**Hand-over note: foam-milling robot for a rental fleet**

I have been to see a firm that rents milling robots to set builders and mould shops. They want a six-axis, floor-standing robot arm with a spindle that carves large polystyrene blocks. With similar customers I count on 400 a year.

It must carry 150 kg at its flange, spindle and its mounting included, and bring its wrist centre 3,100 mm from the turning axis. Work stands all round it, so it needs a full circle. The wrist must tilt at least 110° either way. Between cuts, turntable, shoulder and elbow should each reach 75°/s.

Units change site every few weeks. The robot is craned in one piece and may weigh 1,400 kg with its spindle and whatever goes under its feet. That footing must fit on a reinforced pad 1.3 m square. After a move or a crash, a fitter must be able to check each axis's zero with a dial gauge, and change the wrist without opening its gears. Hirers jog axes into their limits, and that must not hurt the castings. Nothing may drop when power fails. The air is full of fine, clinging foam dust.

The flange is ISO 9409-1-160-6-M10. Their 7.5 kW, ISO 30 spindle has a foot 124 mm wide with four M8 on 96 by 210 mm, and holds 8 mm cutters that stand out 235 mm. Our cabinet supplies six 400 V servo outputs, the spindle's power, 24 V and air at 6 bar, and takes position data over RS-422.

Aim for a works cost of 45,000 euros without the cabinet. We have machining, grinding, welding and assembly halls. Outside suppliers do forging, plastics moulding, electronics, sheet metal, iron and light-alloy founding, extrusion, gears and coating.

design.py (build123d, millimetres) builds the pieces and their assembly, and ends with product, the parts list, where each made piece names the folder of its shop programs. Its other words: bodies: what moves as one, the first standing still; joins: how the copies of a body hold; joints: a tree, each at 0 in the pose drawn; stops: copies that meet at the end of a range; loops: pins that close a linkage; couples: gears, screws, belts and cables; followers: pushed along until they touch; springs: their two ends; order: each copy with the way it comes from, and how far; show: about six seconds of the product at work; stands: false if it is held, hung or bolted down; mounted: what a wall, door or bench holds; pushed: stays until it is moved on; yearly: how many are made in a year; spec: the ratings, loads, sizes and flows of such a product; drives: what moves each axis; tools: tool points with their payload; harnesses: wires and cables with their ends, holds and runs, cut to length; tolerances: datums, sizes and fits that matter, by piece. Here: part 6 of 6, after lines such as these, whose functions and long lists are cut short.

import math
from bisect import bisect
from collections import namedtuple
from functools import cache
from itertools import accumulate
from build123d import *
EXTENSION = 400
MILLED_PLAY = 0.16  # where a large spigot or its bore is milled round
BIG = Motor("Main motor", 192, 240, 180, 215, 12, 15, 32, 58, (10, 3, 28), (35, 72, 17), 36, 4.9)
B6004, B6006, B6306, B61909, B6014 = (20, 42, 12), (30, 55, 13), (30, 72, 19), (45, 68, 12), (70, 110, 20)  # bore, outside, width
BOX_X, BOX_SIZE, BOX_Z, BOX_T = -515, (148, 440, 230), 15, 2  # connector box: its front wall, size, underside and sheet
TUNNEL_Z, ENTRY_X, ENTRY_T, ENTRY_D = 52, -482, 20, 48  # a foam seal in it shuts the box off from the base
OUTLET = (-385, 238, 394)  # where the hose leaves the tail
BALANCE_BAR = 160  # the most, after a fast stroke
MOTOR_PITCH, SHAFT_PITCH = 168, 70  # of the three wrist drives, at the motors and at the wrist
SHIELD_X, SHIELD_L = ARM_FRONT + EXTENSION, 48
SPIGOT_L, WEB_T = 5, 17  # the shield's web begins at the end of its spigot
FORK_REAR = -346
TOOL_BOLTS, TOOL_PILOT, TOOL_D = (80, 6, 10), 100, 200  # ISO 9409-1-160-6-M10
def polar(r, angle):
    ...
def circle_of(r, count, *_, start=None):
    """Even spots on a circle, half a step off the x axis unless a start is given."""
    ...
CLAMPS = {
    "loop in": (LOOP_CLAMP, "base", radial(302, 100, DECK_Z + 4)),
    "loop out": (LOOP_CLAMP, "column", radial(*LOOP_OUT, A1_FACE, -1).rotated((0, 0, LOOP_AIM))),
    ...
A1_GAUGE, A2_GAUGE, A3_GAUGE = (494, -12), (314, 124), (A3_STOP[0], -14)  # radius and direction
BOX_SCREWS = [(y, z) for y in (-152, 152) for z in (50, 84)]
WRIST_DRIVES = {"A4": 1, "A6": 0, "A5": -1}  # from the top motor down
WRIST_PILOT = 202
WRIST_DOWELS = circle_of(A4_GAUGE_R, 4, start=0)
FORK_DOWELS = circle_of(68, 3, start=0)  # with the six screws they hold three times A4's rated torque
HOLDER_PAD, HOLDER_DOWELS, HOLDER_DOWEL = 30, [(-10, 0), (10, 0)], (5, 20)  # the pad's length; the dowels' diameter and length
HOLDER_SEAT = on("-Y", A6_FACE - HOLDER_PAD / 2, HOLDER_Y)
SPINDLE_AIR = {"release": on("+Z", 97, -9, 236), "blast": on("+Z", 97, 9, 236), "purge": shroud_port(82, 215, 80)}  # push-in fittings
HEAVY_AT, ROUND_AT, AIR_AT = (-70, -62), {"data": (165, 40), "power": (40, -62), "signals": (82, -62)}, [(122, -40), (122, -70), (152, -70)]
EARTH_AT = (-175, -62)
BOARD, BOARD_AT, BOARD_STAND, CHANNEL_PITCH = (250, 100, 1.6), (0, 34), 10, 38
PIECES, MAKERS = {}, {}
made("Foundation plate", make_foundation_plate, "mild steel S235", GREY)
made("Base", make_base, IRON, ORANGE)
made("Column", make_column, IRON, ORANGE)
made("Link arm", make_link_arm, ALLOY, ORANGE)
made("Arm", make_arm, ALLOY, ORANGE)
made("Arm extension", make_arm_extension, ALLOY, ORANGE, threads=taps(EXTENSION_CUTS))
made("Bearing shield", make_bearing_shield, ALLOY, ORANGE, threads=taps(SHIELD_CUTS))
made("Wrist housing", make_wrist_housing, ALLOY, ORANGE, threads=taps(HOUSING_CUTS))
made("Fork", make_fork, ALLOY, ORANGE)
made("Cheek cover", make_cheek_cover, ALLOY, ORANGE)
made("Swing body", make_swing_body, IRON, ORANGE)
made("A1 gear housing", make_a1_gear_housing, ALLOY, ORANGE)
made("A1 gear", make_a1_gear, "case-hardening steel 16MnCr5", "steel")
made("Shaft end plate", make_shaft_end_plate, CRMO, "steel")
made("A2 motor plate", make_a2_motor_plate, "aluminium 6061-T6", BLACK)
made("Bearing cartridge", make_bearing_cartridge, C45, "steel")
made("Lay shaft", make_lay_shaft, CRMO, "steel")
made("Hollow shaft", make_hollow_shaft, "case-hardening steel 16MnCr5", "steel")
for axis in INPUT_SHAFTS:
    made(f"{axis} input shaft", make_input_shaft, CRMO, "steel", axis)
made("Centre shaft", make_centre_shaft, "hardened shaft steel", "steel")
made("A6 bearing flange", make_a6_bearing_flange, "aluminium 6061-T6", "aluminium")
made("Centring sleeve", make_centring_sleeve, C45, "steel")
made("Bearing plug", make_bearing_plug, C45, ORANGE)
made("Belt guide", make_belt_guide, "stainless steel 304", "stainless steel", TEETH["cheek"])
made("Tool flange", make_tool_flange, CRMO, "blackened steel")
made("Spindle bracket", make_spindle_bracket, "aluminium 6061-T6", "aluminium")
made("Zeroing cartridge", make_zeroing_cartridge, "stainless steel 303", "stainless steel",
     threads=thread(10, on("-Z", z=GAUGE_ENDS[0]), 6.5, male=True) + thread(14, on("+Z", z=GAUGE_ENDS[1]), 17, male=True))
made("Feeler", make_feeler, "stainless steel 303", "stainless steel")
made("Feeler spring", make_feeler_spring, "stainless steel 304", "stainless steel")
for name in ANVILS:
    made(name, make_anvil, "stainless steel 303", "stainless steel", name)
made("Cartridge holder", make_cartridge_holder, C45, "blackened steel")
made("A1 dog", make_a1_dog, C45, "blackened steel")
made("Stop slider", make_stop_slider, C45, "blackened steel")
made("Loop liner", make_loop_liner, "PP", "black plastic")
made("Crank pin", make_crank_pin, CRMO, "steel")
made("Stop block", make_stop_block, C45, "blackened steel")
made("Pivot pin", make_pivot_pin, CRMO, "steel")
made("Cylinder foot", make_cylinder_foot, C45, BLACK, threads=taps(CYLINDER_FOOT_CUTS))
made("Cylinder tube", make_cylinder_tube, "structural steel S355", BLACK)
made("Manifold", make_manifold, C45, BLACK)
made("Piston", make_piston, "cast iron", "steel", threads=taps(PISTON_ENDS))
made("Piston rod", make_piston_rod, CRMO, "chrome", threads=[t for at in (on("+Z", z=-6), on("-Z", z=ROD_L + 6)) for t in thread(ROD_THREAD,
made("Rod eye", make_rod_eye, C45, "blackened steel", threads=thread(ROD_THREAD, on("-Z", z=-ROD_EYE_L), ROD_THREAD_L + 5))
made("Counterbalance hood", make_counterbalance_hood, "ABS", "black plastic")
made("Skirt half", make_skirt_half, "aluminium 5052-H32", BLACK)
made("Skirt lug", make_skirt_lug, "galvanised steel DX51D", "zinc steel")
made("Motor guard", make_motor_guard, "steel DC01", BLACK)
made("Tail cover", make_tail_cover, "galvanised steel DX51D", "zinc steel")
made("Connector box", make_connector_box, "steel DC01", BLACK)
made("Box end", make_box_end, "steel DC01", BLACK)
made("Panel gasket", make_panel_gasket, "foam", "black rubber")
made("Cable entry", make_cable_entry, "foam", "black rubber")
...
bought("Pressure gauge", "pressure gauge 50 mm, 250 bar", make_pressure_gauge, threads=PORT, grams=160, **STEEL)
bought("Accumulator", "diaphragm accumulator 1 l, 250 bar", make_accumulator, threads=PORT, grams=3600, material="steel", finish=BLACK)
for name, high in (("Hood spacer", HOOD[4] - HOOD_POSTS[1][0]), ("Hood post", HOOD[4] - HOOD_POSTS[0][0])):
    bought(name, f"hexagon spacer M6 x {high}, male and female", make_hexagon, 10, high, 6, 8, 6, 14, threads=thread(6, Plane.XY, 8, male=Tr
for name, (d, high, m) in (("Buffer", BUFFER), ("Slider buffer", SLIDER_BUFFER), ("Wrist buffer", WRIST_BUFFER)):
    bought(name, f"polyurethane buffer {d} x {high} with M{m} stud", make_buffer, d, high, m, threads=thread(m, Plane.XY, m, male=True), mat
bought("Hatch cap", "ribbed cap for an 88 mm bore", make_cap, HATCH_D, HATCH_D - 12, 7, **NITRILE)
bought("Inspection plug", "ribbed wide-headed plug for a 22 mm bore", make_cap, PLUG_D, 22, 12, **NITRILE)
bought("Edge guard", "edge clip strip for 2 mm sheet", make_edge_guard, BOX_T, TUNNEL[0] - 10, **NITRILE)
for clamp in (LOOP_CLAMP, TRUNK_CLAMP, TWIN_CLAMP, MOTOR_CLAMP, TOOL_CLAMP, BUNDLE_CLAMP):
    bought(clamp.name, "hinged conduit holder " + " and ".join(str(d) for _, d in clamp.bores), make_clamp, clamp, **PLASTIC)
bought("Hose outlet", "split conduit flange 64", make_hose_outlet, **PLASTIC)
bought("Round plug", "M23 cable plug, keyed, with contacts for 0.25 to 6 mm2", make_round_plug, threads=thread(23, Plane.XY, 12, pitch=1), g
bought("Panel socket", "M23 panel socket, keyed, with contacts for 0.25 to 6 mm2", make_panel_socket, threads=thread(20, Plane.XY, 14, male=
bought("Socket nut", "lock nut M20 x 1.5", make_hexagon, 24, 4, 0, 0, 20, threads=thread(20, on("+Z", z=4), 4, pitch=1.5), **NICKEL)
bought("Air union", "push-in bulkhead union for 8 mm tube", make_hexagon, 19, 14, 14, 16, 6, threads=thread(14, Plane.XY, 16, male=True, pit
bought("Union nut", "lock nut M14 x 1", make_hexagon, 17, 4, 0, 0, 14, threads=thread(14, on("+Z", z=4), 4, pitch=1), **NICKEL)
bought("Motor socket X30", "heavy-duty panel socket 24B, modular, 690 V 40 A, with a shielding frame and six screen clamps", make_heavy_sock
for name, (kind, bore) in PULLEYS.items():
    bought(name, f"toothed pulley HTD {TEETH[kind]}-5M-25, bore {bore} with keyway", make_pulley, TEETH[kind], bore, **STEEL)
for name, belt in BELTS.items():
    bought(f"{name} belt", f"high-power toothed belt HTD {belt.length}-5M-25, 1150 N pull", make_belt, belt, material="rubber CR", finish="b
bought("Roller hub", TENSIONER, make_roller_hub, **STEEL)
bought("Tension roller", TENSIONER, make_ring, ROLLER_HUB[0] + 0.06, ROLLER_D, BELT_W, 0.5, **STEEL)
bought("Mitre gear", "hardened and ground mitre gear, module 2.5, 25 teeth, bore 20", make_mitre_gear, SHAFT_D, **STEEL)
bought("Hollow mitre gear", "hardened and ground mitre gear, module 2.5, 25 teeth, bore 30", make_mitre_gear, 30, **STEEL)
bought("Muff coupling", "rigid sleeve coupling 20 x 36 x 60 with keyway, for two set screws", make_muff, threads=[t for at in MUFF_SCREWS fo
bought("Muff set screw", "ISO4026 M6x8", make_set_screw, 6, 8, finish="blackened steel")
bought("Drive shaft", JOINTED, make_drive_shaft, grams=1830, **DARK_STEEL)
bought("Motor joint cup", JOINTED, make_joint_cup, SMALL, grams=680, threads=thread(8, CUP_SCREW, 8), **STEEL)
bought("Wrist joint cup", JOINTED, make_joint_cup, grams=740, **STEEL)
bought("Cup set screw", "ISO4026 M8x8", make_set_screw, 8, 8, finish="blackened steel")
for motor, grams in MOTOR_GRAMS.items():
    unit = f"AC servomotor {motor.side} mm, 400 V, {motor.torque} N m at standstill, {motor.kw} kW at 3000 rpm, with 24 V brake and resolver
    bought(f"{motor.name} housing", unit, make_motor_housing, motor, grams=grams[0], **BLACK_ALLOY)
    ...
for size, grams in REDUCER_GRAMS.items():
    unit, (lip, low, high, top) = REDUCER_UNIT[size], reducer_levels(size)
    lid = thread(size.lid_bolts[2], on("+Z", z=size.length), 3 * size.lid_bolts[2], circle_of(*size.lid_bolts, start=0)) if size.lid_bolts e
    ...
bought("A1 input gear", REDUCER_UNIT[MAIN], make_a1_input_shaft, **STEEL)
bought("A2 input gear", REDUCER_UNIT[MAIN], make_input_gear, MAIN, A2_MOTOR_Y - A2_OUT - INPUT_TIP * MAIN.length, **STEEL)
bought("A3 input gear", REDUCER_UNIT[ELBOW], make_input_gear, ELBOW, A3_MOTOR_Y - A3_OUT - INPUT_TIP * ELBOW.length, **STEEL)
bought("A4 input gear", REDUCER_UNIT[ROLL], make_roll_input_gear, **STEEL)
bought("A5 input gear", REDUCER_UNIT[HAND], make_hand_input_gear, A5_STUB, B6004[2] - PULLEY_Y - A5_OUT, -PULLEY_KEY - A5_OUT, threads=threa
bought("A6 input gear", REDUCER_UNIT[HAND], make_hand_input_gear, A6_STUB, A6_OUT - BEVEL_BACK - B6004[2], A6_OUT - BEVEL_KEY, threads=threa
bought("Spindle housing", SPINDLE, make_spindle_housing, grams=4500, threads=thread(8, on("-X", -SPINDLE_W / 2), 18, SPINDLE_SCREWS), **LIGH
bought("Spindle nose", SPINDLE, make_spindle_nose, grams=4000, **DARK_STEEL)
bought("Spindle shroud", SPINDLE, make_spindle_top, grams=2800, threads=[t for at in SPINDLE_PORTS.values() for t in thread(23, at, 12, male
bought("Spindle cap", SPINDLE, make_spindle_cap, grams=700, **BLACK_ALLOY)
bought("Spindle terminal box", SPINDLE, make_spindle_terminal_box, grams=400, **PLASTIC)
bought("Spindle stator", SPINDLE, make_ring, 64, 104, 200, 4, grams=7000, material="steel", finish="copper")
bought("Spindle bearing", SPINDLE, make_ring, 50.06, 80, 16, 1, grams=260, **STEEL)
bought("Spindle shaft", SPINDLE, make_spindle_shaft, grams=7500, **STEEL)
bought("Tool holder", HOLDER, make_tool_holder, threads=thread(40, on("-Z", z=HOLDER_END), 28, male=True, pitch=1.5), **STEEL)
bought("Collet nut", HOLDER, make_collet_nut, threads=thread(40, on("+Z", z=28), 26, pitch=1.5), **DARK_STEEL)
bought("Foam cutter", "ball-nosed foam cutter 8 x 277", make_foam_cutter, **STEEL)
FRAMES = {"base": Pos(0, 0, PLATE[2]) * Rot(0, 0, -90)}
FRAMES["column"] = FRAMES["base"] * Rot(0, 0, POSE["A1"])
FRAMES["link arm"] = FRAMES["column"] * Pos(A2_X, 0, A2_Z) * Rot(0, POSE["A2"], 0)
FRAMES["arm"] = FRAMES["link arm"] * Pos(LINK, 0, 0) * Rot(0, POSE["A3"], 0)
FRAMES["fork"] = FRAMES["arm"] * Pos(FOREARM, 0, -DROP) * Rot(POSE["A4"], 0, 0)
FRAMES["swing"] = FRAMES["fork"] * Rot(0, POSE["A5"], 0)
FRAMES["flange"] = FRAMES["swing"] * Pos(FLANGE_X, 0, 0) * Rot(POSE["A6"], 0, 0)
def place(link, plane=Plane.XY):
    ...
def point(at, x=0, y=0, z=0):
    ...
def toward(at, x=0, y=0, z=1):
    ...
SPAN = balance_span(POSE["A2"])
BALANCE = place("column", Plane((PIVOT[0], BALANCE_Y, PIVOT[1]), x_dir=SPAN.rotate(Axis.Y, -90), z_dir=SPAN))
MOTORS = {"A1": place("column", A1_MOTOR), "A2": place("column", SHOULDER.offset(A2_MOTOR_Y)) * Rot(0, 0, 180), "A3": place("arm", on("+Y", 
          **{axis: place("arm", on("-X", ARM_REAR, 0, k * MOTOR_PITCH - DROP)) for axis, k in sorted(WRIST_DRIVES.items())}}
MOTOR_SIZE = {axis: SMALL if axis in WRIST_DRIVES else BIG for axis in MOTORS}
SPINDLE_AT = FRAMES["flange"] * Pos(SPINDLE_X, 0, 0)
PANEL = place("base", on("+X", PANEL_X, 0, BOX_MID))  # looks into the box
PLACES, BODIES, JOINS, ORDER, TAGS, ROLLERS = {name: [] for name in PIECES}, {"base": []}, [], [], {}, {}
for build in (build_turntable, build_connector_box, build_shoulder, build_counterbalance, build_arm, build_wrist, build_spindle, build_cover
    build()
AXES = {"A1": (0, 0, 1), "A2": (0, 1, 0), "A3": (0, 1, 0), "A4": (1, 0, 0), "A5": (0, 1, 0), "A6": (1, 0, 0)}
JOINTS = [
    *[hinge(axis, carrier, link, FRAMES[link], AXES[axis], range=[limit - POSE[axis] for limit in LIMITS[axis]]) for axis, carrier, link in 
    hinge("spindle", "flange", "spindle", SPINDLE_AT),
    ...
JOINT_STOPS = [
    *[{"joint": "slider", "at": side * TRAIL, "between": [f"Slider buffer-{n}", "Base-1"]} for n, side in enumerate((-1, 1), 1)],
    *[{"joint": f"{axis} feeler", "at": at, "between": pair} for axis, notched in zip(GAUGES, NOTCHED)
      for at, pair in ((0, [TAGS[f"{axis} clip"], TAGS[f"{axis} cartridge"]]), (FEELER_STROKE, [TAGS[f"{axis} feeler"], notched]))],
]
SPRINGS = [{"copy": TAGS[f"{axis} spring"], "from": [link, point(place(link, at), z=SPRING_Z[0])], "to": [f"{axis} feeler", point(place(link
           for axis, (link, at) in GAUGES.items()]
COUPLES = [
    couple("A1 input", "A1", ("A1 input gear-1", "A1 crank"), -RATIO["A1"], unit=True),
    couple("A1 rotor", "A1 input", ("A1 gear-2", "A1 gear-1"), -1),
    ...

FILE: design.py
# Rated and peak N m and degrees a second: the motor's standstill and peak torque through its gearing at 85%, or the reducer's rating where that is less.
# Rated is what motor and gearing hold without end, before the cables' cap of 16 A on A1 to A3. At top speed, which it keeps for seconds only, the motors give 0.43 (A1 to A3) and 0.72 of it without end.
RATINGS = {"A1": (6400, 16000, 86), "A2": (6500, 16000, 84), "A3": (4900, 12000, 84), "A4": (1600, 4000, 100), "A5": (1000, 2500, 110), "A6": (900, 2200, 184)}
DRIVES = [{"joint": axis, "by": [TAGS[f"{axis} stator"], TAGS[f"{axis} rotor"]], "rated": rated, "peak": peak, "speed": speed, "brake": True,
           **{"A5": {"with": "A4"}, "A6": {"with": "A4"}}.get(axis, {})} for axis, (rated, peak, speed) in RATINGS.items()]  # A6's motor turns with A5 too
DRIVES.append({"joint": "spindle", "by": ["Spindle stator-1", "Spindle shaft-1"], "rated": 6, "peak": 7, "speed": 27000})  # the inverter is locked at 4500 rpm
SHOW = [
    {"move": {"A1": -25, "A2": -10, "A3": -8, "A5": 18, "spindle": 360}, "seconds": 0.9},
    {"move": {"A1": -25, "A2": 4, "A3": -1, "A5": -3, "spindle": 1080}, "seconds": 0.7},
    {"move": {"A1": 20, "spindle": 2520}, "seconds": 1.2, "steady": True},
    {"move": {"A2": 16, "A3": -22, "A5": 6, "spindle": 3240}, "seconds": 0.7},
    {"move": {"A1": -15, "A4": 35, "A6": -55, "spindle": 4680}, "seconds": 1.3},
    {"move": {"A1": 0, "A2": -20, "A3": -25, "A4": 0, "A5": 128, "A6": 0, "spindle": 5040}, "seconds": 1.4},
]

# ================================================================ wiring
# The cabinet is left out. It holds the drives, the spindle's inverter, the air valves, a fuse or current limit for each rail,
# and the stop circuit of the cell's gate and buttons, which cuts the drives and drops the brakes.
#   400 V from six servo drives, socket X30, at 1.6 N m an amp: A1 to A3 on 6 mm2, 15 A to hold the worst pose, 23 A at rated torque, 55 A peak;
#   A4 to A6 on 1.5 mm2, 8 A at rated torque, 17 A peak. A 6 mm2 cable carries 24 A, and 16 A with every cable in the sleeve loaded alike, at which the cabinet caps A1 to A3
#   Earth, socket X30: a core to each motor, and a wire each to the panel and to the base
#   24 V from the brake outputs, socket X30: 1 A a brake, on a pair in its motor's cable
#   24 V, 0.3 A and RS-422, data socket: the resolver board, which has a converter for each resolver and an input for each winding sensor
#   Screens: at the motors on the plugs' shells; in the box on X30's shielding frame, the sockets' shells, and pin 9 of the board's sockets
#   400 V, 16 A on 4 mm2 from the spindle's inverter, power socket; 24 V, 0.5 A for its fan, tool sensors and thermal switch, signal socket
#   6 bar on three unions: tool release, cone blast and the bearings' purge
RESOLVER_SOCKETS = {axis: (CHANNEL_PITCH * (k - 2.5), 8 - BOARD[1] / 2) for k, axis in enumerate(AXES)}  # J2 to J7
M23_POWER = {"U": 1, "V": 2, "PE": 3, "BRAKE+": 4, "BRAKE-": 5, "W": 6}  # 5 + PE: 3 is the leading contact, bonded to the shell
POWER_CONTACT = {"amps": 30, "mm2": 6}  # the power plugs' 2 mm crimp contacts
DATA_NETS = ["+24V", "GND", "TX+", "TX-", "RX+", "RX-"]
COLOURS = ("white", "brown", "green", "yellow", "grey", "pink", "blue", "red", "black")
PLUG_EXIT = 52


def resolver_nets(axis):
    return [*(f"{axis}_{pair}{end}" for pair in ("EXC", "SIN", "COS") for end in "PN"), f"{axis}_TEMP", "GND", "SCREEN"]


def led(link, *points):
    return [point(FRAMES[link], *p) for p in points]


def round_a1(link, *points):
    return led(link, *[(*polar(r, angle), z) for r, angle, z in points])


def plug_end(tag, unit, pins):
    at = PLACES["Round plug"][int(TAGS[tag].split("-")[1]) - 1]
    return {"on": unit, "drawn": TAGS[tag], "by": f"M23 {pins}", "at": point(at, z=PLUG_EXIT), "out": toward(at), "keyed": "by its insert and its lead's length",
            **(POWER_CONTACT if "power" in tag else {})}


def panel_end(piece, by, spot, deep, **more):
    return {"on": piece, "by": by, "at": point(PANEL, *spot, deep), "out": toward(PANEL), "row": toward(PANEL, 1, 0, 0), **more}


def clamped(name, bore=0):
    clamp, link, plane = CLAMPS[name]
    return {"by": TAGS[name], "at": point(place(link, plane), clamp.bores[bore][0], 0, clamp.centre), "along": toward(place(link, plane), 0, 1, 0)}


def breakout(link, at, along):
    return {"at": point(FRAMES[link], *at), "along": toward(FRAMES[link], *along)}


def run(start, length, end, points=(), cover=None):
    via = [start, length, *points, end]
    return {"via": via, "cover": cover} if cover else via


def signal_cable(start, end, nets, amps=0.05, colours=COLOURS):
    return {"kind": f"{len(nets)}x0.25 screened robot cable, twisted pairs", "from": start, "to": end,
            "cores": [[net, str(pin), str(pin), colour, amps] for pin, (net, colour) in enumerate(zip(nets, colours), 1)]}


def phases(amps):
    return [("U", "brown", amps), ("V", "black", amps), ("W", "grey", amps), ("PE", "green-yellow", 0)]


def power_cable(start, first, unit, mm2, amps, d):
    cores = [*phases(amps), ("BRAKE+", "white 0.75 mm2", 1), ("BRAKE-", "blue 0.75 mm2", 1)]
    return {"kind": f"{len(cores)}x{mm2} screened robot cable 600 V", "d": d, "from": start, "to": f"{unit} power",
            "cores": [[net if net == "PE" else f"{unit}_{net}", str(first + k), str(M23_POWER[net]), colour, load] for k, (net, colour, load) in enumerate(cores, 1)]}


ENDS = {
    "X30": panel_end("Motor socket X30-1", "spring", HEAVY_AT, 22, pins={str(6 * k + n + 1): point(PANEL, HEAVY_AT[0] + 12 * k + 6 * (n % 2) - 33, HEAVY_AT[1] + 8 * (n // 2) - 8, 22)
                                                                         for k in range(6) for n in range(6)}),
    "power": panel_end("Panel socket-2", "solder", ROUND_AT["power"], 14,
                       pins={str(n): point(PANEL * Pos(*ROUND_AT["power"]), *spot, 14) for n, spot in enumerate(circle_of(6.5, 6), 1)}, **POWER_CONTACT),  # each joint sleeved
    "signals": panel_end("Panel socket-3", "solder", ROUND_AT["signals"], 14, pitch=2.5),
    **{f"{line} union": panel_end(f"Air union-{n}", "fitting", spot, 16) for n, (line, spot) in enumerate(zip(SPINDLE_AIR, AIR_AT), 1)},
    **{f"{axis} input": {"board": "Resolver board-1", "ref": f"J{n}", "keyed": "by a marker sleeve"} for n, axis in enumerate(RESOLVER_SOCKETS, 2)},
    **{f"{axis} {use}": plug_end(f"{axis} {use} plug", TAGS[f"{axis} sockets"], pins) for axis in MOTORS for use, pins in (("power", 6), ("resolver", 12))},
    **{f"spindle {use}": plug_end(f"spindle {use} plug", "Spindle shroud-1", pins) for use, pins in (("power", 6), ("signals", 12))},
    **{line: {"on": "Spindle housing-1" if line == "purge" else "Spindle terminal box-1", "by": "fitting", "at": point(SPINDLE_AT * at.location), "out": toward(SPINDLE_AT * at.location)}
       for line, at in SPINDLE_AIR.items()},
}
HOLDS = {
    **{name: clamped(name) for name in CLAMPS},
    **{f"{name} tool": clamped(name, 1) for name in ("link low", "link high")},
    "tunnel": {"by": "Cable entry-1", **breakout("base", (ENTRY_X + ENTRY_T / 2, 0, TUNNEL_Z), (1, 0, 0))},
    "box": breakout("base", (-562, -60, 214), (0, 1, 0)),
    "well": breakout("column", (-350, 80, 400), (-0.2, 1, 0.1)),
    "elbow": breakout("arm", (-50, 140, 160), (-1, 0, 0)),
    "shroud": {"tie": "Spindle shroud-1", **breakout("flange", (111, 109, 225), (-0.3, 0.5, 0.81))},
}
# The spindle's lines hang beside the arm in one tied bundle, and part at a clamp on the bracket.
FOREARM_LOOP = [(520, 110, 20), (630, 140, -140), (740, 140, -310), (890, 150, -440), (1080, 170, -420), (1180, 190, -260)]
WRIST_LOOP = [(-290, 240, 10), (-270, 250, -150), (-220, 250, -310), (-80, 200, -360), (10, 160, -240), (30, 140, -70)]

# A service loop stands in the connector box, so that the panel can be laid face down in front of it for wiring and repair
PANEL_TAILS = [(530, (-550, 25, 58), (-548, 115, 138), (-558, 30, 214)), (570, (-585, 115, 70), (-580, 185, 140), (-572, 105, 215)), (375, (-612, 112, 85), (-612, 135, 150), (-600, 70, 215)),
               (405, (-605, 150, 105), (-600, 170, 175), (-585, 90, 230)), (520, (-580, 140, 45), (-545, 200, 130), (-542, 110, 222)), (485, (-600, 175, 60), (-565, 208, 140), (-556, 110, 232))]
RUNS = [
    *[run(end, length, "box", led("base", *points), "ties" if end == "X30" else None) for end, (length, *points) in zip(ENDS, PANEL_TAILS)],
    *[run(f"{axis} input", length, "box", led("base", (-595, 0.7 * x + 20, 135), (-580, 0.2 * x + 25, 178))) for (axis, (x, _)), length in zip(RESOLVER_SOCKETS.items(), (245, 225, 215, 215, 220, 240))],
    run("box", 435, "tunnel", led("base", (-562, -175, 130), (-556, -85, 50)), "sleeve"),
    run("tunnel", 545, "loop in", round_a1("base", (375, 174, 60), (330, 162, 108), (315, 145, 146), (304, 120, 148)), "sleeve"),
    # A coil that glides on the liner, and widens and narrows between drum and skirt as A1 turns, with length to spare at both limits
    run("loop in", 8100, "loop out", round_a1("base", *[(310 + 2.5 * k, 100 - 40 * k, 140 + 4.5 * k) for k in range(1, 32)]), "sleeve"),
    run("loop out", 350, "well", led("column", (-372, -115, 300), (-345, -10, 360)), "sleeve"),
    run("well", 440, "A1 power", led("column", (-300, 185, 450), (-190, 215, 535))),
    run("well", 430, "A1 resolver", led("column", (-310, 185, 470), (-190, 215, 580))),
    run("well", 800, "A2 power", led("column", (-280, 190, 420), (0, 205, 490), (160, 190, 520), (232, 195, 610))),
    run("well", 805, "A2 resolver", led("column", (-280, 175, 410), (0, 190, 475), (170, 200, 505), (236, 225, 610))),
    run("well", 710, "side", led("column", (OUTLET[0], 200, OUTLET[2]), (OUTLET[0], 290, OUTLET[2]), (-320, 400, 400), (-190, 435, 400)), "conduit 48"),
    run("side", 905, "front", round_a1("column", *[(442, angle, 402) for angle in (65, 35, 5)]), "conduit 48"),
    run("front", 965, "link low", led("column", (340, -340, 440), (340, -470, 640)), "conduit 36"),
    run("front", 1025, "link low tool", led("column", (300, -350, 440), (270, -480, 660)), "conduit 36"),
    run("link low", 590, "link high", cover="conduit 36"),
    run("link low tool", 565, "link high tool", cover="conduit 36"),
    run("link high", 850, "arm motors", led("arm", (40, -425, -190), (40, -415, -20), (140, -360, 110), (290, -210, 155)), "conduit 36"),
    run("link high tool", 980, "arm tool", led("arm", (105, -450, -170), (120, -460, 0), (235, -415, 110), (345, -240, 120)), "conduit 36"),
    run("arm motors", 276, "arm side", led("arm", (235, 110, 85)), "conduit 36"),
    run("arm side", 206, "elbow", led("arm", (45, 148, 145)), "conduit 36"),
    *[run("elbow", length, f"A3 {use}", led("arm", (-190, y - 40, 80), (-240, y, -80), (-175, y, -165))) for use, length, y in (("power", 610, 232), ("resolver", 630, 274))],
    *[run("elbow", length, f"{axis} {use}", led("arm", (-165, 150, k * MOTOR_PITCH + 40)) * (k < 1))
      for use, lengths in (("power", (235, 315, 470)), ("resolver", (245, 350, 500))) for (axis, k), length in zip(WRIST_DRIVES.items(), lengths)],
    run("arm tool", 1470, "cheek", led("arm", *FOREARM_LOOP), "ties"),
    run("cheek", 1160, "bracket", led("flange", *WRIST_LOOP), "ties"),
    run("bracket", 205, "spindle power", led("flange", (150, 88, 100), (210, 80, 100)), "sleeve"),
    run("bracket", 160, "spindle signals", led("flange", (160, 98, 112))),
    run("bracket", 148, "purge"),
    run("bracket", 172, "shroud"),
    *[run("shroud", length, line, led("flange", (70, 160, 310), (110, 140, 400), (200, 55, 405))) for line, length in zip(SPINDLE_AIR, (490, 470))],
]
CABLES = [
    *[power_cable("X30", 6 * k, axis, *((6, 23, 15) if MOTOR_SIZE[axis] is BIG else (1.5, 8, 10))) for k, axis in enumerate(AXES)],
    *[signal_cable(f"{axis} input", f"{axis} resolver", resolver_nets(axis)) for axis in AXES],
    # Single screened cores bear the wrist's twist and bends better than one thick cable
    *[{"kind": "1x4 screened robot cable 600 V", "from": "power", "to": "spindle power", "cores": [[net if net == "PE" else f"spindle_{net}", *[str(M23_POWER[net])] * 2, colour, load]]}
      for net, colour, load in phases(16)],
    signal_cable("signals", "spindle signals", ["SPINDLE_24V", "SPINDLE_0V", "TOOL_HELD", "TOOL_FREE", "THERMAL+", "THERMAL-"], 0.5,
                 (*(f"{colour} 0.34 mm2" for colour in COLOURS[:2]), *COLOURS[2:])),  # a heavier pair for the supply
    *[{"kind": "white PU hose 8x6", "d": 8, "from": f"{line} union", "to": line} for line in SPINDLE_AIR],
]

HARNESSES = [
    {"name": "Arm", "after": "Hose outlet-1", "ends": ENDS, "holds": HOLDS, "runs": RUNS, "cables": CABLES},
    {"name": "Data", "after": "Resolver board-1", "ends": {"data": panel_end("Panel socket-1", "solder", ROUND_AT["data"], 14, pitch=2.5), "board": {"board": "Resolver board-1", "ref": "J1"}},
     "runs": [run("data", 245, "board", [point(PANEL, 90, 60, 90)])], "cables": [signal_cable("data", "board", DATA_NETS, 0.3)]},
    {"name": "Earth", "after": "Resolver board-1",
     "ends": {"frame": panel_end("Motor socket X30-1", "screw", (HEAVY_AT[0] - 48, HEAVY_AT[1]), 22),
              "stud": {"on": TAGS["earth stud"], "by": "ring M8", "at": point(PANEL, *EARTH_AT, BOX_T + 6.8), "out": toward(PANEL, 0, 1, 0), "row": toward(PANEL)}},
     "runs": [run("frame", 170, "stud", [point(PANEL, -150, 0, 50)])], "wires": [["PE", "frame.1", "stud.1", "6 mm2 green-yellow"]]},
    {"name": "Base earth", "after": "Hose outlet-1",
     "ends": {"frame": panel_end("Motor socket X30-1", "screw", (HEAVY_AT[0] - 48, HEAVY_AT[1] - 10), 22),
              "screw": {"on": "Screw M8x16-1", "by": "ring M8", "at": point(FRAMES["base"], BOX_X - BOX_T, *BOX_SCREWS[0]), "out": toward(FRAMES["base"], 0, -0.7, 0.7), "row": toward(FRAMES["base"], -1, 0, 0)}},
     "runs": [run("frame", 320, "screw", led("base", (-610, -170, 70), (-600, -212, 130), (-535, -205, 125)))], "wires": [["PE", "frame.1", "screw.1", "6 mm2 green-yellow"]]},
    {"name": "A1 oil drain", "after": "@column",
     "ends": {end: {"on": f"Drain union-{n}", "by": "fitting", "at": point(at, z=18), "out": toward(at)} for n, (end, at) in enumerate(zip(("reducer", "wall"), PLACES["Drain union"]), 1)},
     "runs": [run("reducer", 480, "wall", round_a1("base", (170, A1_GAUGE[1], 56)))], "cables": [{"kind": "black PA12 hose 10x8", "d": 10, "from": "reducer", "to": "wall"}]},
]


def dowel_holes(*depths):
    """The four holes of a wrist joint are cut in one set-up, and held to each other."""
    return [{"at": [x, y, z], "size": "H7", "position": 0.03} for x in depths for y, z in WRIST_DOWELS]


# The dowels at the shield's faces are blind, and those of A6's cartridge holder have no play, so both sides hold their places closely.
TOLERANCES = {
    "Arm extension": {"datums": [[EXTENSION, 115, 10], [EXTENSION - 3, 0, WRIST_PILOT / 2]], "features": dowel_holes(EXTENSION - 6)},
    "Bearing shield": {"features": dowel_holes(6, SHIELD_L - 6)},
    "Wrist housing": {"datums": [[0, 115, 10], [-SPIGOT_L / 2, 0, (WRIST_PILOT - MILLED_PLAY) / 2]], "features": dowel_holes(6)},
    "Fork": {"datums": [[FORK_REAR, 0, 90], [FORK_REAR + 10, 0, B6306[1] / 2]], "features": [{"at": [FORK_REAR + 6, 0, 0], "size": "H7", "position": 0.04}]},
    "Roll reducer carrier": {"features": [{"at": [x, y, 7], "size": "H7", "position": 0.04} for x, y in FORK_DOWELS]},
    **{piece: {"features": [{"at": list(HOLDER_SEAT.from_local_coords((*spot, z))), "size": "H7", "position": 0.02} for spot in HOLDER_DOWELS]}
       for piece, z in (("Swing body", -6), ("Cartridge holder", 6))},
}


def copies(name):
    maker, sizes = MAKERS[name]
    piece = maker(*sizes)
    return [at * piece for at in PLACES[name]]


if __name__ == "__main__":
    assembly = Compound(children=[
        *copies("Foundation plate"),  # Foundation plate
        *copies("Base"),  # Base
        *copies("Column"),  # Column
        *copies("Link arm"),  # Link arm
        *copies("Arm"),  # Arm
        *copies("Arm extension"),  # Arm extension
        *copies("Bearing shield"),  # Bearing shield
        *copies("Wrist housing"),  # Wrist housing
        *copies("Fork"),  # Fork
        *copies("Cheek cover"),  # Cheek cover
        *copies("Swing body"),  # Swing body
        *copies("A1 gear housing"),  # A1 gear housing
        *copies("A1 gear"),  # A1 gear
        *copies("Shaft end plate"),  # Shaft end plate
        *copies("A2 motor plate"),  # A2 motor plate
        *copies("Bearing cartridge"),  # Bearing cartridge
        *copies("Lay shaft"),  # Lay shaft
        *copies("Hollow shaft"),  # Hollow shaft
        *copies("A4 input shaft"),  # A4 input shaft
        *copies("A5 input shaft"),  # A5 input shaft
        *copies("A6 input shaft"),  # A6 input shaft
        *copies("Centre shaft"),  # Centre shaft
        *copies("A6 bearing flange"),  # A6 bearing flange
        *copies("Centring sleeve"),  # Centring sleeve
        *copies("Bearing plug"),  # Bearing plug
        *copies("Belt guide"),  # Belt guide
        *copies("Tool flange"),  # Tool flange
        *copies("Spindle bracket"),  # Spindle bracket
        *copies("Zeroing cartridge"),  # Zeroing cartridge
        *copies("Feeler"),  # Feeler
        *copies("Feeler spring"),  # Feeler spring
        *copies("Zeroing post"),  # Zeroing post
        *copies("Zeroing anvil"),  # Zeroing anvil
        *copies("Cartridge holder"),  # Cartridge holder
        *copies("A1 dog"),  # A1 dog
        *copies("Stop slider"),  # Stop slider
        *copies("Loop liner"),  # Loop liner
        *copies("Crank pin"),  # Crank pin
        *copies("Stop block"),  # Stop block
        *copies("Pivot pin"),  # Pivot pin
        *copies("Cylinder foot"),  # Cylinder foot
        *copies("Cylinder tube"),  # Cylinder tube
        *copies("Manifold"),  # Manifold
        *copies("Piston"),  # Piston
        *copies("Piston rod"),  # Piston rod
        *copies("Rod eye"),  # Rod eye
        *copies("Counterbalance hood"),  # Counterbalance hood
        *copies("Skirt half"),  # Skirt half
        *copies("Skirt lug"),  # Skirt lug
        *copies("Motor guard"),  # Motor guard
        *copies("Tail cover"),  # Tail cover
        *copies("Connector box"),  # Connector box
        *copies("Box end"),  # Box end
        *copies("Panel gasket"),  # Panel gasket
        *copies("Cable entry"),  # Cable entry
        *copies("Connector panel"),  # Connector panel
        *copies("Resolver board"),  # Resolver board
        *copies("Screw M3x6"),  # Screw M3x6
        *copies("Screw M4x16"),  # Screw M4x16
        *copies("Screw M6x16"),  # Screw M6x16
        *copies("Screw M6x30"),  # Screw M6x30
        *copies("Screw M6x50"),  # Screw M6x50
        *copies("Screw M6x90"),  # Screw M6x90
        *copies("Screw M8x16"),  # Screw M8x16
        *copies("Screw M8x30"),  # Screw M8x30
        *copies("Screw M8x35"),  # Screw M8x35
        *copies("Screw M8x45"),  # Screw M8x45
        *copies("Screw M10x30"),  # Screw M10x30
        *copies("Screw M10x40"),  # Screw M10x40
        *copies("Screw M12x30"),  # Screw M12x30
        *copies("Screw M12x55"),  # Screw M12x55
        *copies("Screw M12x70"),  # Screw M12x70
        *copies("Screw M12x100"),  # Screw M12x100
        *copies("Screw M16x25"),  # Screw M16x25
        *copies("Screw M16x60"),  # Screw M16x60
        *copies("Screw M16x90"),  # Screw M16x90
        *copies("Screw M16x130"),  # Screw M16x130
        *copies("Button screw M5x10"),  # Button screw M5x10
        *copies("Button screw M6x10"),  # Button screw M6x10
        *copies("Button screw M6x16"),  # Button screw M6x16
        *copies("Button screw M8x16"),  # Button screw M8x16
        *copies("Reducer stud"),  # Reducer stud
        *copies("Wrist stud"),  # Wrist stud
        *copies("Tie rod"),  # Tie rod
        *copies("Nut M4"),  # Nut M4
        *copies("Nut M8"),  # Nut M8
        *copies("Nut M12"),  # Nut M12
        *copies("Anchor bolt"),  # Anchor bolt
        *copies("Anchor washer"),  # Anchor washer
        *copies("End washer M6"),  # End washer M6
        *copies("End washer M8"),  # End washer M8
        *copies("End washer M16"),  # End washer M16
        *copies("Reducer washer"),  # Reducer washer
        *copies("Eyebolt"),  # Eyebolt
        *copies("Large eyebolt"),  # Large eyebolt
        *copies("Thread plug"),  # Thread plug
        *copies("Cartridge cap"),  # Cartridge cap
        *copies("Sealing washer"),  # Sealing washer
        *copies("Set screw"),  # Set screw
        *copies("Lug spacer"),  # Lug spacer
        *copies("Roller spacer"),  # Roller spacer
        *copies("Roller post"),  # Roller post
        *copies("Pulley spacer"),  # Pulley spacer
        *copies("Gear spacer"),  # Gear spacer
        *copies("Locating pin"),  # Locating pin
        *copies("Flange dowel"),  # Flange dowel
        *copies("Stop dowel"),  # Stop dowel
        *copies("Wrist dowel"),  # Wrist dowel
        *copies("Holder dowel"),  # Holder dowel
        *copies("Clinch nut"),  # Clinch nut
        *copies("Board standoff"),  # Board standoff
        *copies("Wrist key"),  # Wrist key
        *copies("A1 key"),  # A1 key
        *copies("Bore circlip"),  # Bore circlip
        *copies("Circlip 20"),  # Circlip 20
        *copies("Circlip 30"),  # Circlip 30
        *copies("Circlip 42"),  # Circlip 42
        *copies("Feeler clip"),  # Feeler clip
        *copies("Needle bearing"),  # Needle bearing
        *copies("Steady bearing"),  # Steady bearing
        *copies("Pinion bearing"),  # Pinion bearing
        *copies("Bearing 6004 inner ring"),  # Bearing 6004 inner ring
        *copies("Bearing 6004 outer ring"),  # Bearing 6004 outer ring
        *copies("Bearing 6006 inner ring"),  # Bearing 6006 inner ring
        *copies("Bearing 6006 outer ring"),  # Bearing 6006 outer ring
        *copies("Bearing 6306 inner ring"),  # Bearing 6306 inner ring
        *copies("Bearing 6306 outer ring"),  # Bearing 6306 outer ring
        *copies("Bearing 61909 inner ring"),  # Bearing 61909 inner ring
        *copies("Bearing 61909 outer ring"),  # Bearing 61909 outer ring
        *copies("Bearing 6014 inner ring"),  # Bearing 6014 inner ring
        *copies("Bearing 6014 outer ring"),  # Bearing 6014 outer ring
        *copies("Input seal"),  # Input seal
        *copies("Wrist seal"),  # Wrist seal
        *copies("Carrier seal"),  # Carrier seal
        *copies("Hollow shaft seal"),  # Hollow shaft seal
        *copies("Centre shaft seal"),  # Centre shaft seal
        *copies("Lay shaft seal"),  # Lay shaft seal
        *copies("Sleeve seal"),  # Sleeve seal
        *copies("Trunnion seal"),  # Trunnion seal
        *copies("Lid O-ring"),  # Lid O-ring
        *copies("Tube O-ring"),  # Tube O-ring
        *copies("Cartridge O-ring"),  # Cartridge O-ring
        *copies("Pilot O-ring"),  # Pilot O-ring
        *copies("Plug O-ring"),  # Plug O-ring
        *copies("Piston seal"),  # Piston seal
        *copies("Wear band"),  # Wear band
        *copies("Rod seal"),  # Rod seal
        *copies("Rod wiper"),  # Rod wiper
        *copies("Rod guide"),  # Rod guide
        *copies("Eye bush"),  # Eye bush
        *copies("Port seal"),  # Port seal
        *copies("Screw plug"),  # Screw plug
        *copies("Taper plug"),  # Taper plug
        *copies("Drain union"),  # Drain union
        *copies("Charging valve"),  # Charging valve
        *copies("Pressure gauge"),  # Pressure gauge
        *copies("Accumulator"),  # Accumulator
        *copies("Hood spacer"),  # Hood spacer
        *copies("Hood post"),  # Hood post
        *copies("Buffer"),  # Buffer
        *copies("Slider buffer"),  # Slider buffer
        *copies("Wrist buffer"),  # Wrist buffer
        *copies("Hatch cap"),  # Hatch cap
        *copies("Inspection plug"),  # Inspection plug
        *copies("Edge guard"),  # Edge guard
        *copies("Loop clamp"),  # Loop clamp
        *copies("Trunk clamp"),  # Trunk clamp
        *copies("Twin clamp"),  # Twin clamp
        *copies("Motor hose clamp"),  # Motor hose clamp
        *copies("Tool hose clamp"),  # Tool hose clamp
        *copies("Bundle clamp"),  # Bundle clamp
        *copies("Hose outlet"),  # Hose outlet
        *copies("Round plug"),  # Round plug
        *copies("Panel socket"),  # Panel socket
        *copies("Socket nut"),  # Socket nut
        *copies("Air union"),  # Air union
        *copies("Union nut"),  # Union nut
        *copies("Motor socket X30"),  # Motor socket X30
        *copies("Input pulley"),  # Input pulley
        *copies("A4 pulley"),  # A4 pulley
        *copies("A5 pulley"),  # A5 pulley
        *copies("Cheek pulley"),  # Cheek pulley
        *copies("Cross pulley"),  # Cross pulley
        *copies("A4 input belt"),  # A4 input belt
        *copies("A5 input belt"),  # A5 input belt
        *copies("A5 cheek belt"),  # A5 cheek belt
        *copies("A6 cheek belt"),  # A6 cheek belt
        *copies("Roller hub"),  # Roller hub
        *copies("Tension roller"),  # Tension roller
        *copies("Mitre gear"),  # Mitre gear
        *copies("Hollow mitre gear"),  # Hollow mitre gear
        *copies("Muff coupling"),  # Muff coupling
        *copies("Muff set screw"),  # Muff set screw
        *copies("Drive shaft"),  # Drive shaft
        *copies("Motor joint cup"),  # Motor joint cup
        *copies("Wrist joint cup"),  # Wrist joint cup
        *copies("Cup set screw"),  # Cup set screw
        *copies("Main motor housing"),  # Main motor housing
        *copies("Main motor end cover"),  # Main motor end cover
        *copies("Main motor stator"),  # Main motor stator
        *copies("Main motor rotor"),  # Main motor rotor
        *copies("Main motor bearing"),  # Main motor bearing
        *copies("Main motor brake"),  # Main motor brake
        *copies("Main motor resolver"),  # Main motor resolver
        *copies("Main motor sockets"),  # Main motor sockets
        *copies("Wrist motor housing"),  # Wrist motor housing
        *copies("Wrist motor end cover"),  # Wrist motor end cover
        *copies("Wrist motor stator"),  # Wrist motor stator
        *copies("Wrist motor rotor"),  # Wrist motor rotor
        *copies("Wrist motor bearing"),  # Wrist motor bearing
        *copies("Wrist motor brake"),  # Wrist motor brake
        *copies("Wrist motor resolver"),  # Wrist motor resolver
        *copies("Wrist motor sockets"),  # Wrist motor sockets
        *copies("Main reducer case"),  # Main reducer case
        *copies("Main reducer carrier"),  # Main reducer carrier
        *copies("Main reducer disc"),  # Main reducer disc
        *copies("Main reducer bearing"),  # Main reducer bearing
        *copies("Main reducer crank"),  # Main reducer crank
        *copies("Main reducer seal"),  # Main reducer seal
        *copies("Elbow reducer case"),  # Elbow reducer case
        *copies("Elbow reducer carrier"),  # Elbow reducer carrier
        *copies("Elbow reducer disc"),  # Elbow reducer disc
        *copies("Elbow reducer bearing"),  # Elbow reducer bearing
        *copies("Elbow reducer crank"),  # Elbow reducer crank
        *copies("Elbow reducer seal"),  # Elbow reducer seal
        *copies("Elbow reducer O-ring"),  # Elbow reducer O-ring
        *copies("Roll reducer case"),  # Roll reducer case
        *copies("Roll reducer carrier"),  # Roll reducer carrier
        *copies("Roll reducer disc"),  # Roll reducer disc
        *copies("Roll reducer bearing"),  # Roll reducer bearing
        *copies("Roll reducer crank"),  # Roll reducer crank
        *copies("Roll reducer seal"),  # Roll reducer seal
        *copies("Roll reducer O-ring"),  # Roll reducer O-ring
        *copies("Hand reducer case"),  # Hand reducer case
        *copies("Hand reducer carrier"),  # Hand reducer carrier
        *copies("Hand reducer disc"),  # Hand reducer disc
        *copies("Hand reducer bearing"),  # Hand reducer bearing
        *copies("Hand reducer crank"),  # Hand reducer crank
        *copies("Hand reducer seal"),  # Hand reducer seal
        *copies("Hand reducer O-ring"),  # Hand reducer O-ring
        *copies("A1 input gear"),  # A1 input gear
        *copies("A2 input gear"),  # A2 input gear
        *copies("A3 input gear"),  # A3 input gear
        *copies("A4 input gear"),  # A4 input gear
        *copies("A5 input gear"),  # A5 input gear
        *copies("A6 input gear"),  # A6 input gear
        *copies("Spindle housing"),  # Spindle housing
        *copies("Spindle nose"),  # Spindle nose
        *copies("Spindle shroud"),  # Spindle shroud
        *copies("Spindle cap"),  # Spindle cap
        *copies("Spindle terminal box"),  # Spindle terminal box
        *copies("Spindle stator"),  # Spindle stator
        *copies("Spindle bearing"),  # Spindle bearing
        *copies("Spindle shaft"),  # Spindle shaft
        *copies("Tool holder"),  # Tool holder
        *copies("Collet nut"),  # Collet nut
        *copies("Foam cutter"),  # Foam cutter
    ])

product = {
    "name": "Six-axis foam-milling robot",
    "yearly": 400,
    "pieces": PIECES,
    "bodies": BODIES,
    "joins": JOINS,
    "joints": JOINTS,
    "loops": [{"between": ["rod", "link arm"], "at": point(BALANCE, z=SPAN.length), "axis": toward(BALANCE, 0, 1, 0)}],
    "stops": JOINT_STOPS,
    "followers": [{"joint": "slider", "between": ["Stop slider-1", "A1 dog-1"], "pushed": True}],
    "springs": SPRINGS,
    "couples": COUPLES,
    "drives": DRIVES,
    "tools": [{"on": "Tool flange-1", "at": point(FRAMES["flange"]), "payload_kg": 150}],
    "harnesses": HARNESSES,
    "tolerances": TOLERANCES,
    "order": ORDER,
    "show": SHOW,
    "stands": False,
    "mounted": [f"Foundation plate-{n}" for n in (1, 2, 3, 4)],  # by the floor's anchors, inside a fenced cell
    "spec": {
        "grams": 1400000,
        "mates": [["Tool flange-1", f"PCD {2 * TOOL_BOLTS[0]}"]],
        "loads": [{"on": "Tool flange-1", "newtons": 1500, "way": [0, 0, -1], "at": point(FRAMES["flange"])}, {"in": "Cylinder tube-1", "bar": BALANCE_BAR}],
    },
}
